Our agency equips the workshops of public technical colleges, and the next tender covers robots on which students learn machine loading and packing.
We need a six-axis collaborative robot arm that stands on a bench and works beside students without a fence.

1. Supply 1,500 arms a year. This is a mid-priced product: cost matters, but so do years of hard use.
2. It handles 5 kg in any pose, with the load's centre up to 100 mm off the tool face. Reach is 920 mm from shoulder axis to tool axis.
3. Every axis reaches 180°/s and makes a full turn each way; the elbow needs at least 150° each way.
4. It returns to a taught point within ±0.2 mm.
5. The arm weighs no more than 23 kg.
6. Our bench plates have four M8 threads on a 132 mm circle and two opposite 8 mm dowels on that circle, midway between bolts. Foot and connector, with the lead unplugged, stay within a 185 mm circle.
7. The tool face follows ISO 9409-1-50-4-M6. Beside it we need an 8-pin M8 socket with 24 V, a teach button and a status light visible all round.
8. Our cabinet gives 48 V DC, 10 A continuously and 25 A for two seconds, plus CAN and an enable line, through one lead. The emergency stop cuts power and enable.
9. Without power the arm holds its load. From rest, the tool face sinks no more than 50 mm. A technician can free a joint by hand.
10. It meets ISO 10218-1 and the contact limits of ISO/TS 15066, with no cable to snag.
11. It works indoors at 5 to 40 °C, six hours a day, to IP54.
12. College technicians replace electronics and sensors with hand tools, the arm still on its bench.
13. The maker is a metalworking and assembly firm. It can pay for lasting tooling where parts repeat, but can't cut precision gears or wind motors. Fitters assemble by hand.

# The design

### What 5 kg asks at full stretch

I place the shoulder, elbow and first wrist axes parallel, 425 and 395 mm apart. The next wrist step is 106 mm, so the tool axis reaches 425 + 395 + 106 = 926 mm.

The worst pose for torque is a little longer. The last two wrist steps can lie diagonally, and with a load 100 mm off the tool face they put its centre √(106² + 206²) = 232 mm from J4, or 1,052 mm from J2. The payload then asks 5 × 9.81 × 1.05 = 52 N m of J2. The links' own weight adds about 66 N m by estimate, for 118 N m in all. J3 sees about 53 N m. J4 sees 5 × 9.81 × 0.232 = 11.4 N m, and about 13 N m with the wrist's weight.

### Two joint sizes, not one or six

J1 to J3 share a large joint and J4 to J6 a small one. One size throughout would save tooling, but a large reducer and motor weigh 2.38 kg against 0.64 kg. Three at the wrist would add 5.2 kg at 0.82 m or more, hence another 42 N m at J2. That makes 160 N m, above the large joint's 140 N m rating. Six sizes would divide the volume among too many dies.

A wrist with all three axes meeting at one point would be easier to program. With 83 mm housings on all three axes, the joints would occupy the same space, so I offset them. The upper arm runs 136 mm beside the base axis and the forearm returns 132 mm. Their tubes have 46 mm between them when folded.

### Gearing without play

A tool error of 0.2 mm at 926 mm is only 0.012° at the shoulder. A planetary gearhead with 0.05° of play would give 0.8 mm. I therefore buy strain wave units, 100:1, size 25 and size 14, each with a crossed roller bearing.

The frameless motors turn at 3,000 rpm, so the joints reach 30 rpm, or 180°/s. The large motor gives 1.9 N m, or 190 N m before gearing losses; the joint is rated at 140 N m and 204 N m peak. J2 uses 84% of its rating and keeps 86 N m for starts. The small joint is rated at 14 N m and 36 N m peak, so J4 works at about 93% in its worst pose.

J1's roller bearing carries about 120 N m of static tilt, including the sideways offset, against 230 N m.

### A quiet tube through a fast shaft

Outside cables would snag, so power and signals pass through every joint. A fixed tube on the output side runs back through the hollow rotor shaft. It keeps wires off the spinning shaft and carries the output encoder ring. Two opposed readers on that ring cancel its run-out; a third reads the motor.

A slip ring would remove the twist limit, but adds sliding contacts to every joint. The brief asks for one turn each way, so loose wires can twist instead. Software limits protect them while the power is on.

### Holding the load with two newtons

A spring-applied disc brake on the rotor would need 1.9 / (0.35 × 2 × 0.04) = 68 N of clamp force even at 40 mm mean radius, and its coil would have to lift that. I use a pin that drops between the three spokes of a star. Its spring needs only 2.1 N when released.

The star sits in a friction clutch: 185 N × 0.35 × two faces × 14.5 mm gives 1.9 N m, or 190 N m at the joint. It holds J2's worst load 1.6 times over. Gear friction adds to what the reducer feels before the clutch slips, so whether that stays below its 204 N m peak has to be worked out. The small clutch slips at 28 N m, twice J4's load.

Three spokes cost some sink. A full spoke pitch is 120° at the rotor, or 1.2° at the joint. With J2, J3 and J4 falling together, the tool face can drop about 35 mm before the pins catch. The clutches then slip as they absorb the fall. Without gear friction J2's slips 118 × 1.2° / (190 − 118) = 2.0°, another 33 mm; J3's and J4's add 7 mm. J2 and J3 need a second pin half a spoke pitch from the first, which halves their 69 mm share of the 75 mm and leaves about 40 mm, at the cost of board room and a second knob to pull along with the first. A socket of the drive board stands in each of the three places where that pin could go, so the board's layout and the enable line's load with two more coils have to be worked out first.

### Cast joints, tube links

The housings, base and elbow are A356, gravity die cast over sand cores. A pressure die would need straight-drawing cores, which can't form the room behind the motor sleeve and its side branch. The large housing has 4 mm barrel walls. Its reducer shoulder, stator seat and rear bearing seat are all cut from the mouth, so they share one axis.

The links are 6061 tube: 90 mm diameter for the upper arm and 82 mm for the forearm, with 3.5 mm walls. At the upper tube's bored ends, where 3 mm remains, 118 N m gives about 7 MPa. Stiffness sets the size, not strength.

Keyed epoxy joints hold the tubes. Even 204 N m bending the 76 mm forearm joint, taken by shear alone over its 18 mm lap, gives only 204,000 / (π × 38² × 18) = 2.5 MPa; the epoxy's fatigue strength when warm has to be set against that. The large seams use ten radial M4 screws and a dowel; 204 N m puts about 410 N on each screw in twist, and up to about 820 N in bending. Rubber bands and collars cover the heads and stretch aside for service.

The caps are moulded PC-ABS. Bands and collars are moulded EPDM. Shafts, flanges and tubes are turned, and flat plates laser cut, so changes there need no new tool.

### Drives in the joints

Each joint has its own drive board under the cap, so only a power pair, a CAN pair and the enable wire run along the arm. A central drive would send three motor phases and encoder lines through every joint. The large power stage loses 5 W at 14 A into a wall of the casting through a thermal pad.

The enable line alone feeds the joints' brakes, gate drivers and processors. Turning motors therefore can't keep them alive after a stop.

### Foot and tool end

The 149 mm foot has the four bolt holes and two dowel holes of the bench plate. With the connector, its furthest point lies about 81 mm from the axis.

The tool flange has the ISO face, the socket and the button. An LED strip sits right behind an opal ring around the neck. A small board makes 24 V from the 48 V supply.

### Assembly and repair

The bonded links cure first. Each joint is then filled from its mouth with motor and reducer, and from its cap side with brake, encoders and board. It can run on the bench before the arm is built upward from the base, threading a finished harness at each seam.

For repair, the cap comes off first. The solenoid plate, board and encoder rings then come out without opening a seam, though the joint must be zeroed again. A thermistor bonded into a large motor's winding could be replaced only with the motor, so it slides into a sleeve there; with the board out, it is drawn through the hole for the motor leads. Pulling the solenoid's knob frees the brake, and so does taking out its plate; someone must first take the link's weight. For a board change, the arm beyond the joint must rest on a prop before the plate comes off.

### Check against the brief

The second brake pins, the drives' second safety channel and a way to keep count of turns made without power aren't yet in the model that follows and hold up its release.

- **Volume and price:** tooling suits 1,500 a year; not costed, so the price has to be worked out from quotes.
- **Payload:** met on static torque, at 118 of 140 N m for J2 and about 13 of 14 N m for J4, using estimated link masses. J4 has little margin for continuous work, so the wrist's weight and J4's mean torque over a cycle have to be worked out.
- **Reach:** met, 926 mm.
- **Speed and travel:** met at the joints, 180°/s, ±360°, and ±165° at the elbow. With students in reach, the cap called for under Safety keeps J2 below 180°/s at full stretch. On a bench J2 can't use its full turn, since the 425 mm upper arm meets the bench top from an axis only 152 mm above it; the buyer has to be asked whether both limits will do. There are no hard stops, and both encoders read the same again after a full turn. How the drives keep count while a joint is turned without power must be settled before release, or its wires may be overtwisted.
- **Repeatability:** to be tested.
- **Mass:** met by estimate, 20.6 kg.
- **Bench fit:** met, about 162 mm, twice the connector's furthest radius, with the lead unplugged.
- **Tool face, socket, button and light:** met.
- **Supply:** voltage and signals met; current over a working cycle to be tested. The emergency stop needs a braking chopper and a 0.5 s delay in the cabinet, which the buyer has yet to confirm.
- **Power loss:** load holding met by calculation. The sink is about 35 mm until the pins catch, and clutch slip adds 40 mm, so the 50 mm limit is missed by calculation until J2 and J3 have their second pins; the sink is then to be tested. Stops from full speed are to be tested. Hand release is met.
- **Safety:** no outside cable, met; safe contact, missed. Contact is sensed only from motor current, and at full stretch J2 alone, at 180°/s, swings the load's centre 1.052 m out at 3.3 m/s; its 5 × 3.3² / 2 = 27 J is too hard a blow. The drives need a second, independent channel that caps speed and force whenever students can reach the arm, which lengthens cycles. Its circuit, its own way to cut the motors and the speed allowed in each pose have to be worked out; both standards remain to be tested. Folded, the 46 mm between the tubes can trap a hand, so force must be capped there too.
- **Environment and duty:** IP54, temperature and six-hour duty to be tested. Wire life under twist is the main doubt and has to be tested; the reducers' life has to be calculated for years of hard use.
- **Repair:** met for boards, encoders and the large windings' thermistors, with the arm propped. In their sleeves the thermistors may react more slowly than bonded ones. A damaged J4 or J5 casting is bonded to its link and must be replaced with it.
- **Maker:** met; gears and motors are bought.

design.py (build123d, millimetres) builds the pieces and their assembly, and ends with product, the parts list, where each made piece names the folder of its shop programs. Its other words: bodies: what moves as one, the first standing still; joins: how the copies of a body hold; joints: a tree, each at 0 in the pose drawn; stops: copies that meet at the end of a range; couples: gears, screws, belts and cables; springs: their two ends; order: each copy with the way it comes from, and how far; show: about six seconds of the product at work; stands: false if it is held, hung or bolted down; mounted: what a wall, door or bench holds; yearly: how many are made in a year; spec: the ratings, loads, sizes and flows of such a product; drives: what moves each axis; tools: tool points with their payload; unit: two parts of one bought reducer or screw; harnesses: wires and cables with their ends, holds and runs, cut to length; tolerances: datums, sizes and fits that matter, by piece. Part 1 of 3:

FILE: design.py
"""Six-axis collaborative arm, 5 kg payload, 920 mm reach."""

import math
from collections import namedtuple
from functools import cache

from build123d import *


# ---- Links
BASE_HEIGHT = 78
UPPER_ARM = 425  # J2 to J3
FOREARM = 395  # J3 to J4
ELBOW_OFFSET = 58  # J3 seam to the forearm's centre line
ELBOW_LENGTH = 80  # J3 axis to the forearm tube
SPACER_LENGTH = 28

# ---- Pose
BASE_TURN = 25
LEAN = 4  # upper arm, from upright
DROOP = 29  # forearm, below level
WRIST_LIFT = 4  # J5 axis, above level
WRIST_TILT = 1
TOOL_TURN = 108

# ---- Fits and threads
SLIP = 0.02  # off the radius of a spigot that slides in
SEAM_PLAY = 0.07  # off the radius of a seam's spigot; the countersunk screws centre it
REGISTER = 0.005  # on the radii of the bearing carrier's spigot and pilot, which line up housing, front bearing and reducer
PRESS = 0.02  # on the radius of a pressed seat
BEARING_FIT = 0.005  # on the radius: k6 on the shaft
BEARING_PLAY = 0.012  # on the radius of the bore, G7: the front outer ring floats, the rear one is bonded
BOND = 0.05  # glue line
STRETCH = 0.02  # rubber bands and collars are moulded so much under their seats, 2 mm at most, and drawn as moulded
LEAD_IN = 0.5
CLIP_PLAY = 0.1  # a DIN 471 groove is so much wider than its ring
PITCH = {2: 0.4, 2.5: 0.45, 3: 0.5, 4: 0.7, 5: 0.8, 6: 1, 8: 1.25, 12: 1, 20: 1.5}
CLEARANCE = {2: 2.4, 3: 3.4, 4: 4.5, 5: 5.5, 8: 9}
CAP_HEAD = {2: (3.8, 1.5), 3: (5.5, 2.5), 4: (7, 3), 5: (8.5, 4), 8: (13, 6)}  # ISO 4762: head, key
CORD, GLAND_WIDTH, GLAND_DEPTH = 1.5, 2, 1.15  # O-rings

# ---- Base
FOOT_R, FOOT_HEIGHT, BASE_NECK, BASE_DRAFT, BASE_BLEND = 74.5, 17, 14, 0.5, 25
BOLT_R, POCKET_FLOOR, POCKET_NOSE = 66, 20, 6.8  # four M8 on a 132 circle
WASHER_SEAT_D, WASHER_SINK = 16.2, 0.5  # spot faces for ISO 7089 or ISO 7092 washers
NOTCH_WIDTH, NOTCH_HEIGHT, NOTCH_CORNER, NOTCH_TURN = 46, 12, 4, -12  # it stops short of the next bolt, which needs metal under it
BASE_ROOM_R, BASE_ROOM_TOP_R, BASE_WALL, BAY_TOP, BOSS_WIDTH = 50.5, 48.5, 8, 56, 30
COVER_R, COVER_SEAT, COVER_SCREW_R = 59, 15, 55
LUG_R, LUG_TOP, LUG = 26, 22, 6  # carries the tie mount
INLET_HEIGHT, INLET_FACE_D, INLET_SINK, INLET_THREAD, INLET_LENGTH = 38, 26, 1.6, 20, 12

# ---- Tubes and elbow
UPPER_R = 45
UPPER_END, UPPER_LAP, UPPER_SEAT_R, UPPER_NECK_R = 26, 25, 42, 39  # end rings, bonded into the tube under the collars
COLLAR_RIM, COLLAR_LENGTH, BAND_WALL = 12, 27, 2
HOOK_DEPTH, HOOK_WIDTH = 0.8, 1.5  # the collar hooks behind the end ring's skirt
FORE_R, FORE_BORE_R = 41, 38
BOND_LAP, BOND_BORE_R = 18, 33  # bonded spigots
KEY_D, KEY_LENGTH, KEY_PROUD, KEY_Z, KEY_SLOT = 2, 6, 1, 3, 5  # a radial pin clocks each bonded spigot in a slot of its socket
ELBOW_WALL, HEEL, THROAT = 4.5, 0.8, 0.6  # heel and throat: how full the bend's outer and inner curves are

# ---- Tool end, measured from the J6 seam
TOOL_R, TOOL_COLLAR, LIGHT_WIDTH, TOOL_BODY, TOOL_FACE = 41, 10.5, 4.5, 39, 45
TOOL_SPIGOT_R, TOOL_RECESS_R, TOOL_RECESS, TOOL_BOLT_R = 31.5, 15.75, 6, 25  # ISO 9409-1-50-4-M6
TOOL_NECK_R, TOOL_ROOM_R, TOOL_FLOOR, TOOL_PILOT, TOOL_WEB = 38.5, 31, 32, 2, 5.5
STRIP, STRIP_WIDTH, WINDOW, WINDOW_FLOOR, WINDOW_ANGLE = 1.2, 4, 8, 18, 270  # LED strip behind the light ring, and the way for its leads
TOOL_SCREW_R, TOOL_SCREW_SEAT = 35.5, 30
FITTING_DROP, FITTING_D, FITTING_SEAT, FITTING_THREAD, FITTING_LENGTH = 25, 14, 38.5, 12, 11
PLUG_THREAD, PLUG_FLOOR, INSERT_FLOOR, CORE_D, CONTACT_CIRCLE, CONTACT_D = 8, 5, 6.5, 5.2, 3.3, 0.7  # M8 x 1, 8-pin (IEC 61076-2-104)
TOOL_BOARD_R, TOOL_BOARD_SCREW_R, TOOL_BOARD_LIFT = 23.5, 19.5, 3
TOOL_BOARD_ANGLES = (66, 157, 335)
MARK_D, MARK_DROP = 2.5, 2.5  # zeroing holes beside the wrist seams

# ---- What all joints share
WALL, BRANCH_WALL, BRANCH_END, CROTCH = 4, 4.5, 7, 3
CAP_WALL, BEAD_HEIGHT, BEAD_BLEND, CAP_POCKET, CAP_FLOOR = 2.4, 5.2, 0.8, 7, 2
CAP_LIP, CAP_LAP = 1.6, 1.5  # the bead laps over the housing, which takes a knock on the cap
GASKET, GASKET_SQUEEZED, SEAL, SEAL_SQUEEZED = 3, 2, 1.25, 1
DECK, RIB, LIP = 5, 9, 1.5  # rear wall, post ribs, bearing shoulders
BOARD, SHEET, BOARD_POST, PLATE_POST = 1.6, 1.5, 17, 9
HEAT_WALL, HEAT_WALL_LENGTH, HEAT_WALL_Y = 8, 40, -36  # it stands on the deck, under the large drive's bridge
GAP_PAD, GAP_PAD_SQUEEZED = 1, 0.8
PRELOAD, PRELOAD_FREE, PRELOAD_WIDTH = 1, 2, 1.5  # wave spring before the front bearing
STAR_LIFT, STAR, LINING, PRESSURE_PLATE, WAVE, SHIM = 5, 2, 0.5, 1, 1.5, 0.5  # brake stack above the deck
SPOKES, SPOKE, CLUTCH_FACE, LASER_PLAY = 3, 5, 5, 0.15  # at full speed a gap passes in 4.7 ms or more; the pin drops in 4.2
SPOKE_ROOT, SPOKE_TIP = 5, 1  # radii; the root takes the blow when the pin stops a turning star
PIN_D, PIN_SHANK, PIN_HEAD_D, PIN_HEAD, PIN_NECK, PIN_THREAD = 5, 7.5, 10, 2.5, 2, 2.5
BUSH_D, BUSH_LENGTH, BUSH_LEAD, BUSH_TOP, BUSH_FIT, BUSH_BOSS_D, BUSH_BOSS = 8, 8, 1, 4.5, 0.02, 13, 4  # DIN 179
BUSH_SEAT_D = 7.99  # reamed under size: it grips the n6 bush in a warm housing too
SPRING_D, SPRING_WIRE, SPRING_COILS, SPRING_FREE = 6.8, 0.4, 3, 9.5  # 0.9 N with the brake set, 2.1 N released
SOLENOID_D, SOLENOID_LENGTH, SOLENOID_BACK, SOLENOID_SCREW_R, STROKE = 13, 14, 5, 4.5, 3.5
ARMATURE_D, STUD_LENGTH, TAIL_D, KNOB_D, KNOB_TOP = 5.5, 3.5, 2, 4, 12.5
SPRING_SEAT = BUSH_TOP + STROKE + PIN_HEAD
SPRING_FITTED = round(BOARD_POST + BOARD + PLATE_POST - SOLENOID_LENGTH - SPRING_SEAT, 1)
READER, READ_GAP, RING_DISC, RING_HEIGHT, RING_LIP = 0.9, 0.6, 2, 5.6, 0.7  # encoders
SET_SCREW, SET_SCREW_LENGTH, SET_SCREW_Z = 2, 4, 3.5  # in the encoder rings' hubs
THERMISTOR_D, THERMISTOR_LENGTH = 2, 3.5  # in a sleeve in the large winding; it comes out through the lead hole
ANCHOR, ANCHOR_WIDTH, ANCHOR_REACH, TIE_WIDTH, BUNDLE_LIFT = 2.4, 8, 9, 3, 4.2
SLIDE_RING, SLIDE_WALL, SLIDE_PLAY = 3.5, 1.5, 0.1  # it floats between housing and flange


class Joint:
    """One size of joint. Its z runs from the output seam to the cap, its x toward the branch."""

    def __init__(self, **sizes):
        self.sizes = sizes
        vars(self).update(sizes)
        self.branch_r = self.r - 0.5
        self.room_r = self.r - WALL
        self.skirt_r = self.r - BAND_WALL
        self.skirt_end = self.mouth - 0.3
        self.slide_r = self.room_r + 1
        self.race_end = self.web_end + self.race_length
        self.shaft_seal = self.race_end + 3
        self.spline_front = self.web_end + self.case_length
        self.spline_back = self.spline_front + self.spline_length
        self.shoulder = self.spline_back + self.carrier_flange
        self.ring_top = self.shoulder + 2 * self.spline_screw
        self.carrier_end = self.shoulder + self.carrier_spigot
        self.stator_front = self.carrier_end + 0.5
        self.stack_front = self.stator_front + self.winding
        self.stack_back = self.stack_front + self.stack
        self.stator_back = self.stack_back + self.winding
        self.front_bearing = self.spline_back + self.pilot_length + LIP + PRELOAD
        self.rear_bearing = self.deck - LIP - self.bearing_width
        self.tail_r = self.journal_r - 0.5
        self.star = self.deck + STAR_LIFT
        self.clutch_r = self.tail_r + CLUTCH_FACE
        self.linings = (self.star - LINING, self.star + STAR)
        self.pressure_plates = (self.linings[0] - PRESSURE_PLATE, self.linings[1] + LINING)
        self.wave = self.pressure_plates[0] - WAVE
        self.cam = (self.spline_front - 1, self.spline_back - 1)
        self.clips = (self.wave - SHIM - self.circlip, self.pressure_plates[1] + PRESSURE_PLATE, self.cam[0] - self.circlip)
        self.bearing_spacer = round(self.clips[0] - self.deck + LIP, 1)
        self.board = self.deck + BOARD_POST
        self.motor_track = self.board - READER - READ_GAP
        self.output_track = self.board + BOARD + READER + READ_GAP
        self.plate = self.board + BOARD + PLATE_POST
        self.cap_seat = self.plate + SHEET + self.cap_post + CAP_FLOOR
        self.pad_x, self.pad_z = self.sleeve_r + 4, self.deck - 6
        self.posts = [polar(self.post_r, a) for a in self.post_angles]
        self.pin = polar(self.pin_r, self.pin_angle)


def polar(r, angle):
    return r * math.cos(math.radians(angle)), r * math.sin(math.radians(angle))


def spaced(count, first=None):
    """Angles of an even circle; by default it straddles +x."""
    return [(180 / count if first is None else first) + 360 * k / count for k in range(count)]


LARGE = Joint(
    name="Large", r=58, axis=74, face=62, mouth=12, rim=2.5, blend=20, low=92, high=136,
    top=150, slant=5.5, crown=12, draft=3.5, dish_r=39, dish_floor_r=0, dish=4, post_r=48, post_angles=(45, 135, 225, 315), marked=False,
    bonded=False, spigot_r=50, spigot_bore_r=43, socket=12, web_end=17,
    seam_screws=10, seam_screw=4, seam_screw_length=12, seam_z=7, dowel_d=3, dowel_length=8,
    gear="size 25", gear_grams=(480, 300, 680, 50, 150), case_r=44.5, case_length=34, race_r=40, race_length=15, tilt=230,
    spline_r=53.5, spline_length=10, pilot_r=33.5, pilot_length=3, cup_r=31.3, centre_r=10, seal_r=16, seal_width=4,
    spline_screws=10, spline_screw=5, spline_screw_length=50, spline_screw_r=49, spline_screw_seat=23,
    out_screws=8, out_screw=8, out_screw_length=16, out_screw_r=21, out_oring=24,
    motor="85 x 29, 48 V, 1.9 N m at 14 A, 3.4 N m at 25 A peak, 3000 rpm, with a sleeve for a thermistor in its winding", motor_grams=(520, 200),
    carrier_flange=3, carrier_spigot=3, stator_r=42.5, stator_bore_r=27.5, stack=20, winding=4.5, sleeve_r=46.5, deck=103,
    bearing="6805", journal_r=12.5, bearing_r=18.5, bearing_width=7, inner_ring_r=14.4, hub_r=22.5, preload_strip=0.35,
    rotor_seat_r=14, shaft_bore_r=10.25, flat=11.2, circlip=1.2, groove_r=11.45, tube_r=9.5, tube_bore_r=8,
    waves=4, wave_width=4.5, wave_strip=0.45, wave_free=2,  # 185 N: the star slips at 1.9 N m, 190 N m at the joint
    pin_r=31, pin_angle=0, coil_angle=225, lead_r=36, lead_angle=157, lead_hole=9, ring_r=(16, 22), reader_angle=90,
    leads=(16, 2.1, 14), bundle_d=3.5, grommet_hole=14, board_r=52, board_flat=41, cooled=True, rated=140, peak=204,
    cap_standoff="Short cap standoff", cap_post=5,
)
SMALL = Joint(
    name="Small", r=41.5, axis=61, face=45, mouth=10.5, rim=2, blend=14, low=71, high=106,
    top=124, slant=2, crown=3, draft=3, dish_r=35.5, dish_floor_r=31, dish=1.8, post_r=32, post_angles=(60, 180, 300), marked=True,
    bonded=False, spigot_r=34, spigot_bore_r=28.5, socket=10, web_end=14,
    seam_screws=8, seam_screw=3, seam_screw_length=10, seam_z=6, dowel_d=2, dowel_length=6,
    gear="size 14", gear_grams=(80, 100, 290, 15, 35), case_r=28, case_length=27, race_r=19, race_length=11, tilt=41,
    spline_r=36.5, spline_length=7, pilot_r=19, pilot_length=2, cup_r=17.4, centre_r=5.5, seal_r=10, seal_width=3,
    spline_screws=6, spline_screw=4, spline_screw_length=16, spline_screw_r=32.5, spline_screw_seat=41,
    out_screws=6, out_screw=4, out_screw_length=10, out_screw_r=11.5, out_oring=13,
    motor="50 x 17, 48 V, 0.3 N m at 2.2 A, 0.9 N m peak, 3000 rpm", motor_grams=(95, 28),
    carrier_flange=3, carrier_spigot=2.5, stator_r=25, stator_bore_r=15, stack=8, winding=4.5, sleeve_r=28.5, deck=77,
    bearing="6802", journal_r=7.5, bearing_r=12, bearing_width=5, inner_ring_r=8.95, hub_r=14.5, preload_strip=0.25,
    rotor_seat_r=8.75, shaft_bore_r=5.5, flat=6.4, circlip=1, groove_r=6.7, tube_r=5, tube_bore_r=4,
    waves=3, wave_width=3, wave_strip=0.25, wave_free=2.2,  # 42 N: the star slips at 0.28 N m, 28 N m at the joint
    pin_r=23.5, pin_angle=120, coil_angle=160, lead_r=23.5, lead_angle=240, lead_hole=6, ring_r=(10.5, 15), reader_angle=30,
    leads=(22, 1.2, 2.2), bundle_d=2.7, grommet_hole=8, board_r=36, board_flat=28, cooled=False, rated=14, peak=36,
    cap_standoff="Cap standoff", cap_post=8,
)
# J4 and J5: the small joint with a long, plain spigot that is bonded into the forearm tube or the spacer
BONDED = Joint(**SMALL.sizes | dict(bonded=True))

# Sockets on the boards: J1, J3 power and bus along the axis; J2, J4 through the branch; J5 motor; J6 brake; J7 tool; J8 button;
# J9 LED strip; J10 the winding's thermistor
SOCKETS = {
    "Large": {"J1": (-19, 37), "J2": (21, 21.5), "J3": (-22, -2), "J4": (34, -13), "J5": (-35, -17), "J6": (22, -22), "J10": (-46, -4)},
    "Small": {"J1": (-26, -12), "J2": (21, 6), "J3": (-17, -10), "J4": (22, -7), "J5": (1, -29.5), "J6": (-24, 4)},
    "Tool": {"J2": (-15, -2), "J4": (-9, -11), "J7": (8, 1), "J8": (0, 9), "J9": (2, -15)},
}

UPPER_LENGTH = UPPER_ARM - 2 * LARGE.face
UPPER_TUBE = UPPER_LENGTH - 2 * UPPER_END
FORE_LENGTH = FOREARM - ELBOW_LENGTH - SMALL.face
FLARE = math.degrees(math.atan2(FOOT_R - BASE_DRAFT - LARGE.r, BASE_HEIGHT - BASE_NECK - FOOT_HEIGHT))


def flare_r(z):
    return FOOT_R - BASE_DRAFT - (z - FOOT_HEIGHT) * math.tan(math.radians(FLARE))


INLET = Pos(flare_r(INLET_HEIGHT), 0, INLET_HEIGHT) * Rot(0, 90 - FLARE, 0) * Pos(0, 0, -INLET_SINK)
FITTINGS = [Rot(0, 0, a) * Pos(FITTING_SEAT, 0, -FITTING_DROP) * Rot(0, 90, 0) for a in (0, 90)]
ON_FLOOR = (Align.CENTER, Align.CENTER, Align.MIN)
UP, DOWN = (0, 0, 1), (0, 0, -1)


# ---------------------------------------------------------------- Sections and holes


def chamfered(corners):
    """Points of a profile whose corners are (r, z) or (r, z, chamfer)."""
    points = []
    for k, corner in enumerate(corners):
        here = corner[:2]
        if len(corner) == 2:
            points.append(here)
            continue
        for other in (corners[k - 1], corners[(k + 1) % len(corners)]):
            share = corner[2] / math.dist(here, other[:2])
            points.append(tuple(a + (b - a) * share for a, b in zip(here, other)))
    return points


def half_section(corners, plane=Plane.XZ):
    with BuildSketch(plane) as sketch:
        Polygon(*chamfered(corners), align=None)
    return sketch.sketch


def ring_profile(bore_r, r, z0, z1):
    return [(bore_r, z0), (r, z0), (r, z1), (bore_r, z1)]


def ring_section(*sizes):
    return half_section(ring_profile(*sizes))


# depth: at full diameter; thread: tapped length; sink: diameter of a 90 degree countersink
Bore = namedtuple("Bore", "at along d depth thread sink reamed", defaults=(0, 0, False))


def axial(r, angles, z, along, d, depth, **more):
    return [Bore((*polar(r, a), z), along, d, depth, **more) for a in angles]


def radial(r, angles, z, d, depth, **more):
    return [Bore((*polar(r, a), z), (*polar(-1, a), 0), d, depth, **more) for a in angles]


def point(frame, *at):
    return tuple((frame * Pos(*at)).position)


def direction(frame, *way):
    return tuple((frame * Pos(*way)).position - frame.position)


def moved(frame, bores):
    return [b._replace(at=point(frame, *b.at), along=direction(frame, *b.along)) for b in bores]


def seat(bore, lift=0):
    """Where a screw or pin stands in a hole, its z pointing out."""
    return Location(Plane(bore.at, z_dir=-Vector(bore.along))) * Pos(0, 0, lift)


def drill(bores):
    """Cuts the holes, with their drill points, from the part being built."""
    cutters = []
    for b in bores:
        r = b.d / 2
        core = r - PITCH[b.d] / 2 if b.thread else r
        mouth = [(0, 1), (b.sink / 2 + 1, 1), (r, r - b.sink / 2)] if b.sink else [(0, 0), (r, 0)]
        thread = [(r, -b.thread), (core, -b.thread)] if b.thread else []
        profile = half_section([*mouth, *thread, (core, -b.depth), (0, -b.depth - 0.6 * core)])
        cutters.append(seat(b) * Solid.revolve(profile.face(), 360, Axis.Z))
    add(cutters, mode=Mode.SUBTRACT)


# ---------------------------------------------------------------- The seam: a spigot in a socket, screwed all round


def dowel_hole(j, along):
    return axial((j.spigot_r + j.skirt_r) / 2, [0], 0, along, j.dowel_d, j.dowel_length / 2 + 1, reamed=True)


def spigot_threads(j):
    wall = j.spigot_r - j.spigot_bore_r
    return radial(j.spigot_r, spaced(j.seam_screws), j.seam_z, j.seam_screw, wall + 4, thread=wall + 2)


def socket_sinks(j):
    wall = j.skirt_r - j.spigot_r
    return radial(j.skirt_r, spaced(j.seam_screws), j.seam_z, CLEARANCE[j.seam_screw], wall + 1, sink=2 * j.seam_screw + 0.4)


def key_hole(seat_r):
    return radial(seat_r, [0], KEY_Z, KEY_D, KEY_LENGTH + 1, reamed=True)


def cut_key_slots(seat_r, *mouths):
    """Cuts the slot for a bonded spigot's pin inside each mouth of the part being built."""
    for mouth in mouths:
        with BuildSketch(Plane(mouth)) as slot:
            with Locations((seat_r, 0)):
                SlotCenterToCenter(2 * KEY_PROUD, KEY_D + 2 * SLIP)
        extrude(slot.sketch, KEY_SLOT, mode=Mode.SUBTRACT)


def spigot_sizes(j):
    """Outside radius, bore radius and length."""
    if j.bonded:
        return FORE_BORE_R - BOND, BOND_BORE_R, BOND_LAP
    return j.spigot_r - SEAM_PLAY, j.spigot_bore_r, j.socket - 0.5


def spigot(j, stock=0):
    """The solid spigot on z = 0; with stock it is as cast, drafted, on a pad over the whole face."""
    r, _, length = spigot_sizes(j)
    finished = [(0, 0), (r, 0), (r, length, LEAD_IN), (0, length)]
    cast = [(0, -1), (j.branch_r - 2, -1), (j.branch_r - 0.2, 0), (j.branch_r - 0.2, stock), (r + stock + 0.4, stock + 0.5),
            (r + stock, length + stock), (0, length + stock + 2.5)]
    with BuildPart() as part:
        revolve(half_section(cast if stock else finished), Axis.Z)
    return part.part


# ---------------------------------------------------------------- Joint housing and cap


def branch_frame(j):
    return Location(Plane((j.face, 0, j.axis), x_dir=UP, z_dir=(1, 0, 0)))


def rim_plane(j, lift=0):
    """The sloping face between housing and cap."""
    rise = j.high - j.low
    return Plane((0, 0, j.low + rise / 2), x_dir=(2 * j.r, 0, rise), z_dir=(-rise, 0, 2 * j.r)).offset(lift)


def branch_body(j, count=48):
    """The branch, lofted into the barrel by a blend that is tight in the crotch and wide on the flanks."""
    barrel = j.r - 0.1
    rails = []
    for angle in spaced(count, 90):
        up, across = polar(1, angle)
        leg = CROTCH + (j.blend - CROTCH) * across**2
        corner = Vector(math.sqrt(barrel**2 - (j.branch_r * across) ** 2), j.branch_r * across, j.axis + j.branch_r * up)
        turn = math.degrees(math.asin(corner.Y / barrel) + leg * across**3 / barrel)
        rails.append((corner + Vector(leg, 0, 0), corner, Vector(*polar(barrel, turn), corner.Z + leg * up)))

    def loop(points):
        return Wire([Edge.make_spline(points, periodic=True, parameters=list(range(count + 1)))])

    blend = [loop([a * (1 - t) ** 2 + b * 2 * t * (1 - t) + c * t**2 for a, b, c in rails]) for t in (0, 0.25, 0.5, 0.75, 1)]
    end = loop([Vector(j.face, a.Y, a.Z) for a, _, _ in rails])
    root = loop([Vector(-j.r / 2, a.Y / 2, (j.axis + a.Z) / 2) for a, _, _ in rails])
    skins = Shell.make_loft([end, blend[0]], True), Shell.make_loft(blend), Shell.make_loft([blend[-1], root], True)
    return Solid(Shell([Face(end), *(face for skin in skins for face in skin.faces()), Face(root)]))


def housing_room(j, stock=0):
    """What lies hollow behind the reducer: the branch, and the room round the motor sleeve with its ribs and bosses."""
    _, neck_r, length = spigot_sizes(j)
    wide = j.branch_r - BRANCH_WALL
    with BuildPart() as webs:
        with Locations((0, 0, j.shoulder)), Locations(*[Rot(0, 0, a) * Pos(j.post_r + 6, 0) for a in j.post_angles]):
            Box(12, RIB - 1, j.deck - 2 - j.shoulder, align=ON_FLOOR)
        split(bisect_by=rim_plane(j, -0.5), keep=Keep.BOTTOM)
    with BuildPart() as room:
        branch = [(0, 0), (wide, 0), (wide, j.face - BRANCH_END, 2), (neck_r, j.face - BRANCH_END),
                  (neck_r, j.face + length + 20), (0, j.face + length + 20)]
        revolve(half_section(branch, Plane((0, 0, j.axis), x_dir=DOWN, z_dir=(0, -1, 0))), Axis((0, 0, j.axis), (1, 0, 0)))
        revolve(half_section([(0, 0), (j.r, 0), (j.r, j.ring_top, 2), (0, j.ring_top)]), Axis.Z, mode=Mode.SUBTRACT)
        revolve(ring_section(0, j.room_r, j.ring_top, j.high + 20), Axis.Z)
        revolve(ring_section(0, j.sleeve_r, j.shoulder, j.deck), Axis.Z, mode=Mode.SUBTRACT)
        if stock:
            revolve(ring_section(0, j.clutch_r + 2, j.shoulder, j.deck + stock), Axis.Z, mode=Mode.SUBTRACT)
        with Locations((*j.pin, j.deck - DECK)):
            Cylinder(BUSH_BOSS_D / 2, DECK + BUSH_BOSS + stock, align=ON_FLOOR, mode=Mode.SUBTRACT)
        if j.cooled:
            with BuildSketch(Plane.XY.offset(j.deck - 1)):
                with Locations((0, HEAT_WALL_Y)):
                    RectangleRounded(HEAT_WALL_LENGTH, HEAT_WALL, 2)
            extrude(amount=1 + BOARD_POST - GAP_PAD_SQUEEZED + stock, mode=Mode.SUBTRACT)
        with BuildSketch(Plane.XY.offset(j.shoulder)):
            for angle in j.post_angles:
                with Locations(polar(j.post_r - 5, angle)):
                    SlotCenterToCenter(10, RIB, rotation=angle)
        extrude(amount=j.deck + stock - j.shoulder, mode=Mode.SUBTRACT)
        add(webs.part, mode=Mode.SUBTRACT)
        with Locations((j.pad_x - 6, ANCHOR_REACH / 2, j.pad_z)):
            Box(12, 2 * ANCHOR_REACH, ANCHOR_WIDTH + 1, mode=Mode.SUBTRACT)
    return room.part


def housing_bores(j):
    """Slide ring seat, reducer chamber, stator seat and rear bearing seat, all cut from the mouth."""
    seat_r, lip_r, under = j.bearing_r + BEARING_PLAY, j.bearing_r - LIP, j.deck - DECK
    return [(0, j.mouth - 1), (j.slide_r + LEAD_IN, j.mouth - 1), (j.slide_r + LEAD_IN, j.mouth), (j.slide_r, j.mouth + LEAD_IN),
            (j.slide_r, j.mouth + SLIDE_RING), (j.room_r, j.mouth + SLIDE_RING), (j.room_r, j.shoulder),
            (j.stator_r, j.shoulder, LEAD_IN), (j.stator_r, j.stack_back), (j.stator_r - 1, j.stack_back), (j.stator_r - 1, under),
            (j.hub_r, under), (j.hub_r, j.rear_bearing), (seat_r, j.rear_bearing, LEAD_IN), (seat_r, j.deck - LIP),
            (lip_r, j.deck - LIP), (lip_r, j.deck + 1), (0, j.deck + 1)]


def spline_threads(j):
    ring = j.ring_top - j.shoulder
    return axial(j.spline_screw_r, spaced(j.spline_screws), j.shoulder, UP, j.spline_screw, ring + 3.5, thread=ring + 2)


def post_threads(j):
    return axial(j.post_r, j.post_angles, j.deck, DOWN, 3, 9.5, thread=7.5)


def bush_vent(j):
    """Lets the air out from under the brake pin."""
    return axial(j.pin_r, [j.pin_angle], j.deck + BUSH_TOP - BUSH_LENGTH, DOWN, 3, 2)


def anchor_thread(j):
    return [Bore((j.pad_x, ANCHOR_REACH, j.pad_z), (-1, 0, 0), 3, 7.8, thread=6.6)]


def branch_holes(j):
    return moved(branch_frame(j), key_hole(FORE_BORE_R) if j.bonded else spigot_threads(j) + dowel_hole(j, DOWN))


def housing_mark(j):
    return [Bore((j.face - 1.9, 0, j.axis - j.branch_r - CROTCH), UP, 2, CROTCH + 1.5)] if j.marked else []


def housing_holes(j):
    return spline_threads(j) + post_threads(j) + bush_vent(j) + anchor_thread(j) + branch_holes(j) + housing_mark(j)


@cache
def make_housing(j):
    with BuildPart() as housing:
        revolve(ring_section(0, j.r, j.mouth, j.top), Axis.Z)
        add(branch_body(j))
        split(bisect_by=rim_plane(j), keep=Keep.BOTTOM)
        add(branch_frame(j) * spigot(j))
        revolve(ring_section(0, j.room_r - 0.5, j.shoulder, j.board), Axis.Z)
        add(housing_room(j), mode=Mode.SUBTRACT)
        revolve(half_section(housing_bores(j)), Axis.Z, mode=Mode.SUBTRACT)
        with Locations((*polar(j.lead_r, j.lead_angle), j.stator_back)):
            Cylinder(j.lead_hole / 2, 2 * DECK, align=ON_FLOOR, mode=Mode.SUBTRACT)
        with Locations((*j.pin, j.deck + BUSH_TOP - BUSH_LENGTH)):
            Cylinder(BUSH_SEAT_D / 2, BUSH_LENGTH, align=ON_FLOOR, mode=Mode.SUBTRACT)
        drill(housing_holes(j))
    return housing.part


def cap_dome(j, wall=0):
    """The cap's drafted drum; its tilted crown has a hollow dish (large) or a bevelled, flat one (small). With a wall, the room inside."""
    foot = j.low - 8
    crown = Plane(Pos(0, 0, j.top - wall) * Rot(0, -j.slant, 0))
    slope = math.tan(math.radians(j.draft))
    side = [(j.r + 0.4 - wall - (z - j.low) * slope, z) for z in (foot, j.top + 8)]
    with BuildPart() as dome:
        revolve(half_section([(0, foot), *side, (0, j.top + 8)]), Axis.Z)
        split(bisect_by=crown, keep=Keep.BOTTOM)
        fillet(dome.faces().sort_by(Axis.Z)[-1].edges(), j.crown - wall)
        with BuildSketch(Plane(crown.location * Plane.XZ.location)):
            with BuildLine():
                Polyline((0, -j.dish), (0, 1), (j.dish_r, 1), (j.dish_r, 0))
                if j.dish_floor_r:
                    Polyline((0, -j.dish), (j.dish_floor_r, -j.dish), (j.dish_r, 0))
                else:
                    TangentArc((0, -j.dish), (j.dish_r, 0), tangent=(1, 0))
            make_face()
        revolve(axis=Axis(crown.origin, crown.z_dir), mode=Mode.SUBTRACT)
    return dome.part


def cap_pockets(j, wall=0):
    """Screw pockets, open to the side and to the top."""
    with BuildPart() as pockets:
        with BuildSketch(Plane.XY.offset(j.cap_seat - wall)):
            for angle in j.post_angles:
                with Locations(polar(j.post_r + 8, angle)):
                    SlotCenterToCenter(16, CAP_POCKET + 2 * wall, rotation=angle)
        extrude(amount=18, taper=-1.5)
    return pockets.part


def cap_screw_holes(j):
    return axial(j.post_r, j.post_angles, j.cap_seat, DOWN, CLEARANCE[3], CAP_FLOOR)


def lip_section(j, wall=0):
    return half_section([(0, j.low - 8), (j.r + wall + 0.85, j.low - 8), (j.r + wall + 0.2, j.top), (0, j.top)])


def cap_outside(j):
    with BuildPart() as bead:
        revolve(lip_section(j, CAP_LIP), Axis.Z)
        split(bisect_by=rim_plane(j, BEAD_HEIGHT - CAP_LAP), keep=Keep.BOTTOM)
        fillet(bead.faces().sort_by(Axis.Z)[-1].edges(), 1)
    with BuildPart() as outside:
        add(cap_dome(j))
        add(bead.part)
        ledge = outside.faces().filter_by(rim_plane(j)).sort_by(Axis.Z)[-1]
        fillet(ledge.inner_wires()[0].edges(), BEAD_BLEND)
        add(cap_pockets(j), mode=Mode.SUBTRACT)
    return outside.part


def cap_inside(j):
    with BuildPart() as inside:
        revolve(lip_section(j), Axis.Z)
        split(bisect_by=rim_plane(j, GASKET_SQUEEZED), keep=Keep.BOTTOM)
        add(cap_dome(j, CAP_WALL))
        add(cap_pockets(j, CAP_FLOOR), mode=Mode.SUBTRACT)
    return inside.part


@cache
def make_cap(j):
    with BuildPart() as cap:
        add(cap_outside(j))
        split(bisect_by=rim_plane(j, -CAP_LAP), keep=Keep.TOP)
        add(cap_inside(j), mode=Mode.SUBTRACT)
        drill(cap_screw_holes(j))
    return cap.part


def gasket_ellipses(j):
    """Half axes of the gasket's outer and inner edge."""
    return [(r / rim_plane(j).z_dir.Z, r) for r in (j.r - 0.3, j.room_r + 0.3)]


@cache
def make_cap_gasket(j):
    outer, inner = gasket_ellipses(j)
    with BuildPart() as gasket:
        with BuildSketch():
            Ellipse(*outer)
            Ellipse(*inner, mode=Mode.SUBTRACT)
        extrude(amount=GASKET)
    return gasket.part


# ---------------------------------------------------------------- Made parts inside a joint


def moulded(seat_r):
    return seat_r - min(seat_r * STRETCH, 1)


def band_profile(j):
    bore_r, r = moulded(j.skirt_r), j.r - 0.3
    return [(bore_r, j.rim), (r, j.rim), (r, j.skirt_end, 0.4), (bore_r, j.skirt_end)]


@cache
def make_seam_band(j):
    with BuildPart() as band:
        revolve(half_section(band_profile(j)), Axis.Z)
    return band.part


def slide_ring_profile(j):
    bore_r, r = j.slide_r - SLIDE_WALL, j.slide_r - SLIDE_PLAY
    return [(bore_r, j.mouth, 0.3), (r, j.mouth), (r, j.mouth + SLIDE_RING), (bore_r, j.mouth + SLIDE_RING)]


@cache
def make_slide_ring(j):
    with BuildPart() as ring:
        revolve(half_section(slide_ring_profile(j)), Axis.Z)
    return ring.part


def flange_profile(j):
    web_r = j.slide_r - SLIDE_WALL - 2 * SLIDE_PLAY
    return [(j.spigot_r, 0, LEAD_IN), (j.branch_r, 0, 0.3), (j.branch_r, j.rim), (j.skirt_r, j.rim), (j.skirt_r, j.skirt_end),
            (web_r, j.skirt_end), (web_r, j.web_end, LEAD_IN), (j.centre_r, j.web_end), (j.centre_r, j.socket, LEAD_IN),
            (j.spigot_r, j.socket)]


def flange_holes(j):
    return axial(j.out_screw_r, spaced(j.out_screws), j.socket, UP, CLEARANCE[j.out_screw], j.web_end - j.socket)


def flange_gland_r(j):
    return (j.out_oring + CORD) / 2


@cache
def make_output_flange(j):
    gland = flange_gland_r(j)
    with BuildPart() as flange:
        revolve(half_section(flange_profile(j)), Axis.Z)
        groove = ring_section(gland - GLAND_WIDTH / 2, gland + GLAND_WIDTH / 2, j.web_end - GLAND_DEPTH, j.web_end)
        revolve(groove, Axis.Z, mode=Mode.SUBTRACT)
        drill(flange_holes(j) + socket_sinks(j) + dowel_hole(j, UP))
    return flange.part


def wire_tube_profile(j):
    """Head, bonded pilot, and the sleeve that carries the output encoder."""
    head, end = j.socket - 1.5, j.output_track + RING_HEIGHT - RING_LIP
    head_r, pilot_r = j.centre_r + 1.5, j.centre_r - SLIP
    return [(j.tube_bore_r, head, LEAD_IN), (head_r, head), (head_r, j.socket), (pilot_r, j.socket), (pilot_r, j.race_end - 1),
            (j.tube_r, j.race_end), (j.tube_r, end, 0.2), (j.tube_bore_r, end, LEAD_IN)]


@cache
def make_wire_tube(j):
    with BuildPart() as tube:
        revolve(half_section(wire_tube_profile(j)), Axis.Z)
    return tube.part


def carrier_profile(j):
    front, hub_end = j.spline_back, j.front_bearing + j.bearing_width
    seat_r, lip_r, floor = j.bearing_r + BEARING_PLAY, j.bearing_r - LIP, front + j.pilot_length + 0.2
    pilot_r, gland_r, spigot_r = j.pilot_r + REGISTER, j.pilot_r + GLAND_WIDTH, j.stator_r + REGISTER
    return [(gland_r, front), (j.spline_r, front), (j.spline_r, j.shoulder, LEAD_IN), (spigot_r, j.shoulder),
            (spigot_r, j.carrier_end, LEAD_IN), (j.hub_r, j.carrier_end), (j.hub_r, hub_end, 0.3), (seat_r, hub_end, LEAD_IN),
            (seat_r, j.front_bearing - PRELOAD), (lip_r, j.front_bearing - PRELOAD), (lip_r, floor), (pilot_r, floor),
            (pilot_r, front + GLAND_DEPTH), (gland_r, front + GLAND_DEPTH)]


def carrier_fits(j):
    """The spigot is a transition fit in the stator's bore, the pilot a close fit on the reducer."""
    spigot, pilot = (j.stator_r, (j.shoulder + j.carrier_end) / 2), (j.pilot_r, j.spline_back + (GLAND_DEPTH + j.pilot_length) / 2)
    return {"features": [{"at": [r + REGISTER, 0, z], "size": size} for (r, z), size in ((spigot, "js6"), (pilot, "JS6"))]}


def carrier_holes(j):
    return axial(j.spline_screw_r, spaced(j.spline_screws), j.spline_back, UP, CLEARANCE[j.spline_screw], j.carrier_flange)


@cache
def make_bearing_carrier(j):
    with BuildPart() as carrier:
        revolve(half_section(carrier_profile(j)), Axis.Z)
        drill(carrier_holes(j))
    return carrier.part


def shaft_profile(j):
    """Seal track, cam seat, front journal, rotor seat, collar, rear journal, and the tail for brake and encoder."""
    start, end = j.shaft_seal + 0.7, j.motor_track - RING_LIP
    cam_r, journal_r, collar_r = j.tail_r + PRESS, j.journal_r + BEARING_FIT, j.rotor_seat_r + 1.5
    seat_r, front = j.rotor_seat_r - BOND, j.front_bearing + j.bearing_width
    return [(j.shaft_bore_r, start), (j.tail_r, start, LEAD_IN), (j.tail_r, j.clips[2]), (cam_r, j.cam[0]), (cam_r, j.cam[1]), (journal_r, j.cam[1]),
            (journal_r, front), (seat_r, front, 0.2), (seat_r, j.stack_back), (collar_r, j.stack_back),
            (collar_r, j.rear_bearing - 1.5), (seat_r, j.rear_bearing - 1.5), (seat_r, j.rear_bearing), (journal_r, j.rear_bearing),
            (journal_r, j.deck - 1), (j.tail_r, j.deck), (j.tail_r, end, 0.3), (j.shaft_bore_r, end)]


def flats_floor(j):
    return j.pressure_plates[0] - 1


@cache
def make_rotor_shaft(j):
    with BuildPart() as shaft:
        revolve(half_section(shaft_profile(j)), Axis.Z)
        for z in j.clips:  # DIN 471 grooves
            revolve(ring_section(j.groove_r, j.journal_r, z - CLIP_PLAY, z + j.circlip), Axis.Z, mode=Mode.SUBTRACT)
        with Locations((0, 0, flats_floor(j))), PolarLocations(j.flat + 1, 2):
            Box(2, 2 * j.tail_r, BOARD_POST, align=ON_FLOOR, mode=Mode.SUBTRACT)
    return shaft.part


@cache
def make_brake_star(j):
    tip = j.pin_r - PIN_D / 2 - 0.6
    with BuildPart() as star:
        with BuildSketch() as sketch:
            Circle(j.clutch_r)
            with PolarLocations(tip / 2, SPOKES, start_angle=j.pin_angle + 180 / SPOKES):
                Rectangle(tip, SPOKE)
            fillet([v for v in sketch.vertices() if abs(v.Y) > 0.01 and math.hypot(v.X, v.Y) < tip], SPOKE_ROOT)
            fillet([v for v in sketch.vertices() if math.hypot(v.X, v.Y) > tip], SPOKE_TIP)
            Circle(j.tail_r + LASER_PLAY, mode=Mode.SUBTRACT)
        extrude(amount=STAR)
    return star.part


@cache
def make_pressure_plate(j):
    """The shaft's two flats drive it."""
    with BuildPart() as plate:
        with BuildSketch():
            Circle(j.clutch_r)
            Circle(j.tail_r + LASER_PLAY, mode=Mode.SUBTRACT)
            with PolarLocations(j.flat + LASER_PLAY + 1, 2):
                Rectangle(2, j.tail_r)
        extrude(amount=PRESSURE_PLATE)
    return plate.part


def solenoid_frame(j):
    return Rot(0, 0, j.pin_angle) * Pos(j.pin_r, 0, j.plate)


SOLENOID_THREADS = axial(SOLENOID_SCREW_R, spaced(2, 0), 0, DOWN, 2, 4.5, thread=4)


@cache
def make_harness_plate(j):
    """A spider on the posts: it carries the solenoid, and the trunk's plugs pass its hole before the split grommet goes in."""
    with BuildPart() as plate:
        with BuildSketch():
            Circle(j.post_r / 3)
            for angle in j.post_angles:
                with Locations(polar(j.post_r / 2, angle)):
                    SlotCenterToCenter(j.post_r, 8, rotation=angle)
            with Locations(polar(j.pin_r / 2 + 1, j.pin_angle)):
                SlotCenterToCenter(j.pin_r + 2, SOLENOID_D, rotation=j.pin_angle)
            Circle(j.grommet_hole / 2, mode=Mode.SUBTRACT)
            with Locations(*j.posts):
                Circle(CLEARANCE[3] / 2, mode=Mode.SUBTRACT)
            with Locations(j.pin):
                Circle(KNOB_D / 2 + 0.3, mode=Mode.SUBTRACT)
            with Locations(*[b.at[:2] for b in moved(solenoid_frame(j), SOLENOID_THREADS)]):
                Circle(CLEARANCE[2] / 2, mode=Mode.SUBTRACT)
        extrude(amount=SHEET)
    return plate.part


@cache
def make_drive_board(j):
    with BuildPart() as board:
        with BuildSketch():
            Circle(j.board_r)
            with Locations((j.board_flat + j.board_r, 0)):
                Rectangle(2 * j.board_r, 2 * j.board_r, mode=Mode.SUBTRACT)
            with Locations(polar(j.lead_r + 11.5, j.lead_angle)):
                SlotCenterToCenter(20, j.lead_hole, rotation=j.lead_angle, mode=Mode.SUBTRACT)
            Circle(j.tube_r + 1, mode=Mode.SUBTRACT)
            with Locations(j.pin):
                Circle(SOLENOID_D / 2 + 0.5, mode=Mode.SUBTRACT)
            with Locations(*j.posts):
                Circle(1.6, mode=Mode.SUBTRACT)
        extrude(amount=BOARD)
    return board.part


PIN_HOLE = [Bore((0, 0, PIN_HEAD + PIN_NECK), DOWN, PIN_THREAD, STUD_LENGTH + 2.5, thread=STUD_LENGTH + 1)]


def pin_profile():
    """The head lies on the bush when the brake is set, so the star strikes it right above its guide."""
    r, top = PIN_D / 2 - SLIP, PIN_HEAD + PIN_NECK
    return [(0, -PIN_SHANK), (r, -PIN_SHANK, 0.4), (r, 0), (PIN_HEAD_D / 2, 0), (PIN_HEAD_D / 2, PIN_HEAD), (ARMATURE_D / 2, PIN_HEAD),
            (ARMATURE_D / 2, top), (0, top)]


@cache
def make_brake_pin():
    with BuildPart() as pin:
        revolve(half_section(pin_profile()), Axis.Z)
        drill(PIN_HOLE)
    return pin.part


@cache
def make_brake_spring():
    with BuildPart() as spring:
        revolve(ring_section(SPRING_D / 2 - SPRING_WIRE, SPRING_D / 2, 0, SPRING_FITTED), Axis.Z)
    return spring.part


# ---------------------------------------------------------------- Base

FOOT_BOLTS = axial(BOLT_R, spaced(4), 0, UP, CLEARANCE[8], POCKET_FLOOR + 1)
FOOT_DOWELS = axial(BOLT_R, spaced(2), 0, UP, 8, 10, reamed=True)
COVER_THREADS = axial(COVER_SCREW_R, spaced(4), COVER_SEAT, UP, 3, 9.5, thread=7.5)
INLET_HOLE = moved(INLET, [Bore((0, 0, 0), DOWN, INLET_THREAD, 13, thread=11.5)])
BASE_ANCHOR = Location(Plane((LUG_R, 0, LUG_TOP), x_dir=UP, z_dir=(1, 0, 0)))
LUG_THREAD = [Bore((LUG_R, -ANCHOR_REACH, LUG_TOP), DOWN, 3, LUG + 2, thread=LUG + 1.5)]
BASE_SEAM = Pos(0, 0, BASE_HEIGHT)
BASE_SEAM_HOLES = moved(BASE_SEAM, spigot_threads(LARGE) + dowel_hole(LARGE, DOWN))


def base_outside(stock=0):
    """The flared foot with its four bolt pockets."""
    with BuildPart() as outside:
        with BuildSketch(Plane.XZ) as sketch:
            Polygon((0, -stock), (FOOT_R, -stock), (FOOT_R - BASE_DRAFT, FOOT_HEIGHT), (LARGE.r, BASE_HEIGHT - BASE_NECK),
                    (LARGE.branch_r, BASE_HEIGHT), (0, BASE_HEIGHT), align=None)
            fillet(sketch.vertices().filter_by_position(Axis.Y, 1, BASE_HEIGHT - 1), BASE_BLEND)
        revolve(axis=Axis.Z)
        with BuildSketch(Plane.XY.offset(POCKET_FLOOR)) as pockets:
            with PolarLocations(BOLT_R - POCKET_NOSE * math.sqrt(2), 4, start_angle=45):
                Polygon((0, 0), (24, -24), (24, 24), align=None)
            fillet(pockets.vertices().sort_by_distance((0, 0, 0))[:4], POCKET_NOSE)
        extrude(amount=BASE_HEIGHT - POCKET_FLOOR - 5, taper=-1.5, mode=Mode.SUBTRACT)
        add(BASE_SEAM * spigot(LARGE, stock))
    return outside.part


def base_room(stock=0):
    """The cover's seat, the way up to J1, and bays that follow the flare between the four bolt bosses."""
    neck_r, top = LARGE.spigot_bore_r, BASE_HEIGHT + LARGE.socket + 5
    with BuildPart() as room:
        revolve(half_section([(0, POCKET_FLOOR), (flare_r(POCKET_FLOOR) - BASE_WALL, POCKET_FLOOR, 2),
                              (flare_r(BAY_TOP) - BASE_WALL, BAY_TOP), (0, BAY_TOP)]), Axis.Z)
        with PolarLocations(BOLT_R, 4, start_angle=45):
            Box(2 * BOSS_WIDTH, BOSS_WIDTH, BASE_HEIGHT, align=ON_FLOOR, mode=Mode.SUBTRACT)
        revolve(half_section([(0, -5), (COVER_R - stock * 0.6, -5), (COVER_R - stock, COVER_SEAT - stock), (BASE_ROOM_R, COVER_SEAT - stock),
                              (BASE_ROOM_TOP_R, BASE_HEIGHT - 10), (neck_r, BASE_HEIGHT - 4.5), (neck_r, top), (0, top)]), Axis.Z)
        with BuildSketch(Plane.XY.offset(LUG_TOP)):
            with Locations((LUG_R - 6, 0)):
                RectangleRounded(BASE_ROOM_R, BOSS_WIDTH, 4, align=(Align.MIN, Align.CENTER))
        extrude(amount=-LUG, mode=Mode.SUBTRACT)
    return room.part


def make_base():
    with BuildPart() as base:
        add(base_outside())
        add(base_room(), mode=Mode.SUBTRACT)
        with BuildSketch(Plane.YZ.rotated((0, 0, NOTCH_TURN))):
            RectangleRounded(NOTCH_WIDTH, 2 * NOTCH_HEIGHT, NOTCH_CORNER)
        extrude(amount=-FOOT_R - 1, mode=Mode.SUBTRACT)
        with Locations(INLET):
            Cylinder(INLET_FACE_D / 2, 5, align=ON_FLOOR, mode=Mode.SUBTRACT)
        with Locations((0, 0, POCKET_FLOOR - WASHER_SINK)), PolarLocations(BOLT_R, 4, start_angle=45):
            Cylinder(WASHER_SEAT_D / 2, BASE_HEIGHT, align=ON_FLOOR, mode=Mode.SUBTRACT)
        drill(FOOT_BOLTS + FOOT_DOWELS + COVER_THREADS + INLET_HOLE + LUG_THREAD + BASE_SEAM_HOLES)
    return base.part


def make_base_cover():
    with BuildPart() as cover:
        with BuildSketch():
            Circle(COVER_R - 0.3)
            with Locations(*[b.at[:2] for b in COVER_THREADS]):
                Circle(CLEARANCE[3] / 2, mode=Mode.SUBTRACT)
        extrude(amount=SHEET)
    return cover.part


# ---------------------------------------------------------------- Upper arm, elbow, forearm

UPPER_SHOULDER = Pos(0, 0, UPPER_END)
UPPER_HOLES = socket_sinks(LARGE) + dowel_hole(LARGE, UP) + moved(UPPER_SHOULDER, key_hole(UPPER_SEAT_R))


def both_ends(end, length):
    return end + [(r, length - z, *chamfer) for r, z, *chamfer in reversed(end)]


def hook_profile(r):
    return [(r - HOOK_DEPTH, 0), (r - HOOK_DEPTH, HOOK_WIDTH), (r, HOOK_WIDTH + HOOK_DEPTH)]


def upper_end_profile():
    r, end = UPPER_SEAT_R - BOND, UPPER_END + UPPER_LAP
    return [(UPPER_NECK_R, end), (UPPER_NECK_R, UPPER_END - 2), (LARGE.spigot_r - 1.5, LARGE.socket), (LARGE.spigot_r, LARGE.socket),
            (LARGE.spigot_r, 0, LEAD_IN), *hook_profile(LARGE.skirt_r), (LARGE.skirt_r, COLLAR_RIM), (UPPER_R, UPPER_END), (r, UPPER_END),
            (r, end, LEAD_IN)]


@cache
def make_upper_arm_end():
    with BuildPart() as ring:
        revolve(half_section(upper_end_profile()), Axis.Z)
        drill(UPPER_HOLES)
    return ring.part


def tube_profile(r, seat_r, lap, length):
    """Stock tube with a seat bored in each end."""
    return both_ends([(seat_r - 0.5, lap + 3), (seat_r, lap + 2), (seat_r, 0, LEAD_IN), (r, 0, 0.2)], length)


def link_tube(r, seat_r, lap, length):
    with BuildPart() as tube:
        revolve(half_section(tube_profile(r, seat_r, lap, length)), Axis.Z)
        cut_key_slots(seat_r, Location(), Pos(0, 0, length) * Rot(180, 0, 0))
    return tube.part


UPPER_TUBE_SIZES, FORE_TUBE_SIZES = (UPPER_R, UPPER_SEAT_R, UPPER_LAP, UPPER_TUBE), (FORE_R, FORE_BORE_R, BOND_LAP, FORE_LENGTH)


def make_upper_arm_tube():
    return link_tube(*UPPER_TUBE_SIZES)


def collar_profile():
    wide, narrow = moulded(LARGE.skirt_r), moulded(UPPER_R)
    first, *hook = hook_profile(wide)
    return [first, (LARGE.r - 0.3, 0), (LARGE.r - 0.5, COLLAR_RIM), (UPPER_R + 1.2, COLLAR_LENGTH), (narrow, COLLAR_LENGTH),
            (narrow, COLLAR_LENGTH - 1), (wide, COLLAR_RIM), *reversed(hook)]


@cache
def make_collar():
    with BuildPart() as collar:
        revolve(half_section(collar_profile()), Axis.Z)
    return collar.part


ELBOW_END = Pos(ELBOW_LENGTH, 0, -ELBOW_OFFSET) * Rot(0, 90, 0)
ELBOW_HOLES = spigot_threads(LARGE) + dowel_hole(LARGE, DOWN) + moved(ELBOW_END, key_hole(FORE_BORE_R))


def elbow_body(wall=0):
    """A quarter bend of round section that narrows from the J3 seam to the forearm tube."""
    big, small = LARGE.branch_r - wall, FORE_R - wall

    def curve(x, z, full):
        return [Vector(x, 0, 0), Vector(x, 0, full * z), Vector(ELBOW_LENGTH - full * (ELBOW_LENGTH - x), 0, z), Vector(ELBOW_LENGTH, 0, z)]

    heel, throat = curve(-big, -ELBOW_OFFSET - small, HEEL), curve(big, small - ELBOW_OFFSET, THROAT)
    halves = []
    for near, far in ((heel, throat), (throat, heel)):
        net = []
        for a, b, r in zip(near, far, (big, big, small, small)):
            middle, side = (a + b) / 2, Vector(0, r, 0)
            net.append([middle + side, middle + side + a - b, middle - side + a - b, middle - side])
        halves.append(Face.make_bezier_surface(net, [[1, 1 / 3, 1 / 3, 1]] * 4))
    edges = [edge for half in halves for edge in half.edges()]
    seam_end = Face(Wire([e for e in edges if abs((e @ 0.5).Z) < 0.001]))
    tube_end = Face(Wire([e for e in edges if abs((e @ 0.5).X - ELBOW_LENGTH) < 0.001]))
    return Solid(Shell([*halves, seam_end, tube_end]))


def elbow_outside(stock=0):
    with BuildPart() as outside:
        add(elbow_body())
        add(spigot(LARGE, stock))
        add(ELBOW_END * spigot(BONDED, stock))
    return outside.part


def elbow_room():
    with BuildPart() as room:
        add(elbow_body(ELBOW_WALL))
        split(bisect_by=Plane.XY.offset(-BRANCH_END), keep=Keep.BOTTOM)
        split(bisect_by=Plane.YZ.offset(ELBOW_LENGTH - ELBOW_WALL), keep=Keep.BOTTOM)
        revolve(ring_section(0, LARGE.spigot_bore_r, -BRANCH_END - 1, LARGE.socket + 20), Axis.Z)
        with Locations(ELBOW_END * Pos(0, 0, -ELBOW_WALL - 1)):
            Cylinder(BOND_BORE_R, BOND_LAP + 25, align=ON_FLOOR)
    return room.part

def make_elbow_bend():
    with BuildPart() as elbow:
        add(elbow_outside())
        add(elbow_room(), mode=Mode.SUBTRACT)
        drill(ELBOW_HOLES)
    return elbow.part


def make_forearm_tube():
    return link_tube(*FORE_TUBE_SIZES)


# ---------------------------------------------------------------- Wrist spacer and tool end

SMALL_SEAM_HOLES = spigot_threads(SMALL) + dowel_hole(SMALL, DOWN)
SPACER_HOLES = SMALL_SEAM_HOLES + radial(FORE_R, [180], -MARK_DROP, MARK_D, 1.2)
TOOL_SCREW_ANGLES = spaced(4)
TOOL_COLLAR_HOLES = (SMALL_SEAM_HOLES + radial(TOOL_R, [0], -MARK_DROP, MARK_D, 1.2)
                     + axial(TOOL_SCREW_R, [a + side for a in TOOL_SCREW_ANGLES for side in (-15, 15)], -TOOL_COLLAR, UP, 3, 8, thread=6.5))
TOOL_SCREW_HOLES = [b._replace(at=(*b.at[:2], -TOOL_SCREW_SEAT), d=CLEARANCE[3], depth=TOOL_SCREW_SEAT - TOOL_COLLAR, thread=0)
                    for b in TOOL_COLLAR_HOLES[-8:]]
TOOL_BOLTS = axial(TOOL_BOLT_R, spaced(4), -TOOL_FACE, UP, 6, 10, thread=8)
TOOL_DOWEL = axial(TOOL_BOLT_R, [0], -TOOL_FACE, UP, 6, 7, reamed=True)
TOOL_BOARD_THREADS = axial(TOOL_BOARD_SCREW_R, TOOL_BOARD_ANGLES, -TOOL_FLOOR, DOWN, 3, 8, thread=6.5)
FITTING_THREADS = [moved(f, [Bore((0, 0, 0), DOWN, FITTING_THREAD, 13, thread=11)])[0] for f in FITTINGS]


def small_spigot_profile():
    r, bore_r, length = spigot_sizes(SMALL)
    return [(r, 0), (r, length, LEAD_IN), (bore_r, length)]


def spacer_profile():
    floor = BOND_LAP + 0.5 - SPACER_LENGTH
    return [(FORE_BORE_R, -SPACER_LENGTH, LEAD_IN), (FORE_R, -SPACER_LENGTH, 0.2), (FORE_R, 0, 0.2), *small_spigot_profile(),
            (SMALL.spigot_bore_r, floor), (FORE_BORE_R, floor)]


def make_wrist_spacer():
    with BuildPart() as spacer:
        revolve(half_section(spacer_profile()), Axis.Z)
        cut_key_slots(FORE_BORE_R, Pos(0, 0, -SPACER_LENGTH))
        drill(SPACER_HOLES)
    return spacer.part


def tool_collar_profile():
    pilot_r, end = TOOL_ROOM_R - SLIP, -TOOL_COLLAR - TOOL_PILOT
    return [(SMALL.spigot_bore_r, end), (pilot_r, end, LEAD_IN), (pilot_r, -TOOL_COLLAR), (TOOL_R, -TOOL_COLLAR, 0.2),
            (TOOL_R, 0, 0.3), *small_spigot_profile(), (SMALL.spigot_bore_r, SHEET - TOOL_WEB), (SMALL.grommet_hole / 2, SHEET - TOOL_WEB),
            (SMALL.grommet_hole / 2, -TOOL_WEB), (SMALL.spigot_bore_r, -TOOL_WEB)]


def make_tool_collar():
    with BuildPart() as collar:
        revolve(half_section(tool_collar_profile()), Axis.Z)
        drill(TOOL_COLLAR_HOLES)
    return collar.part


def light_ring_profile():
    return ring_profile(TOOL_NECK_R + STRIP + 0.1, TOOL_R + 0.4, -TOOL_COLLAR - LIGHT_WIDTH, -TOOL_COLLAR)


def make_light_ring():
    with BuildPart() as ring:
        revolve(half_section(light_ring_profile()), Axis.Z)
    return ring.part


def tool_flange_profile():
    step = -TOOL_COLLAR - LIGHT_WIDTH
    return [(0, TOOL_RECESS - TOOL_FACE), (TOOL_RECESS_R, TOOL_RECESS - TOOL_FACE), (TOOL_RECESS_R, -TOOL_FACE, LEAD_IN),
            (TOOL_SPIGOT_R, -TOOL_FACE, LEAD_IN), (TOOL_SPIGOT_R, -TOOL_BODY), (TOOL_R, -TOOL_BODY, 1), (TOOL_R, step, 0.2),
            (TOOL_NECK_R, step), (TOOL_NECK_R, -TOOL_COLLAR, 0.3), (TOOL_ROOM_R, -TOOL_COLLAR, LEAD_IN),
            (TOOL_ROOM_R, -TOOL_FLOOR), (0, -TOOL_FLOOR)]


def make_tool_flange():
    with BuildPart() as flange:
        revolve(half_section(tool_flange_profile()), Axis.Z)
        with BuildSketch(Plane.XY.offset(-WINDOW_FLOOR)):
            SlotCenterPoint(polar(TOOL_ROOM_R, WINDOW_ANGLE), polar(TOOL_SCREW_R, WINDOW_ANGLE), WINDOW)
        extrude(amount=WINDOW_FLOOR, mode=Mode.SUBTRACT)
        with Locations(*[seat(b) for b in TOOL_SCREW_HOLES]):
            Cylinder(3, TOOL_BODY - TOOL_SCREW_SEAT, align=ON_FLOOR, mode=Mode.SUBTRACT)
        with Locations(*FITTINGS):
            Cylinder(FITTING_D / 2 + 0.25, 4, align=ON_FLOOR, mode=Mode.SUBTRACT)
        drill(TOOL_SCREW_HOLES + TOOL_BOLTS + TOOL_DOWEL + TOOL_BOARD_THREADS + FITTING_THREADS)
    return flange.part


def make_tool_board():
    with BuildPart() as board:
        with BuildSketch():
            Circle(TOOL_BOARD_R)
            with Locations(*[b.at[:2] for b in TOOL_BOARD_THREADS]):
                Circle(1.6, mode=Mode.SUBTRACT)
        extrude(amount=BOARD)
    return board.part


# ---------------------------------------------------------------- Bought: reducer, motor, bearings, brake, encoders


def race_threads(j):
    length = j.out_screw_length - (j.web_end - j.socket) + 1
    return axial(j.out_screw_r, spaced(j.out_screws), j.web_end, UP, j.out_screw, length + 0.5, thread=length)


def spline_holes(j):
    return axial(j.spline_screw_r, spaced(j.spline_screws), j.spline_screw_seat, UP, CLEARANCE[j.spline_screw], j.spline_back - j.spline_screw_seat)


def raceway(j, r, depth):
    middle = j.web_end + j.race_length / 2
    return [(r, middle - abs(depth)), (r + depth, middle), (r, middle + abs(depth))]


@cache
def make_roller_inner_ring(j):
    with BuildPart() as ring:
        revolve(half_section([(j.centre_r, j.web_end, 0.3), (j.race_r, j.web_end), *raceway(j, j.race_r, -j.race_length / 5),
                              (j.race_r, j.race_end), (j.centre_r, j.race_end)]), Axis.Z)
        drill(race_threads(j))
    return ring.part


@cache
def make_roller_outer_ring(j):
    """With the row of crossed rollers, drawn as one ridge. The large ring fills the chamber, and the reducer's screws pass through it."""
    bore_r, start, end = j.race_r + 0.05, j.web_end + 0.5, j.race_end
    with BuildPart() as ring:
        revolve(half_section([(bore_r, start), *raceway(j, bore_r, -j.race_length / 5), (bore_r, end), (j.case_r, end),
                              (j.case_r, start, LEAD_IN)][::-1]), Axis.Z)
        if j.spline_screw_seat < end:
            revolve(ring_section(j.case_r, j.spline_r, j.spline_screw_seat, end), Axis.Z)
            drill(spline_holes(j))
    return ring.part
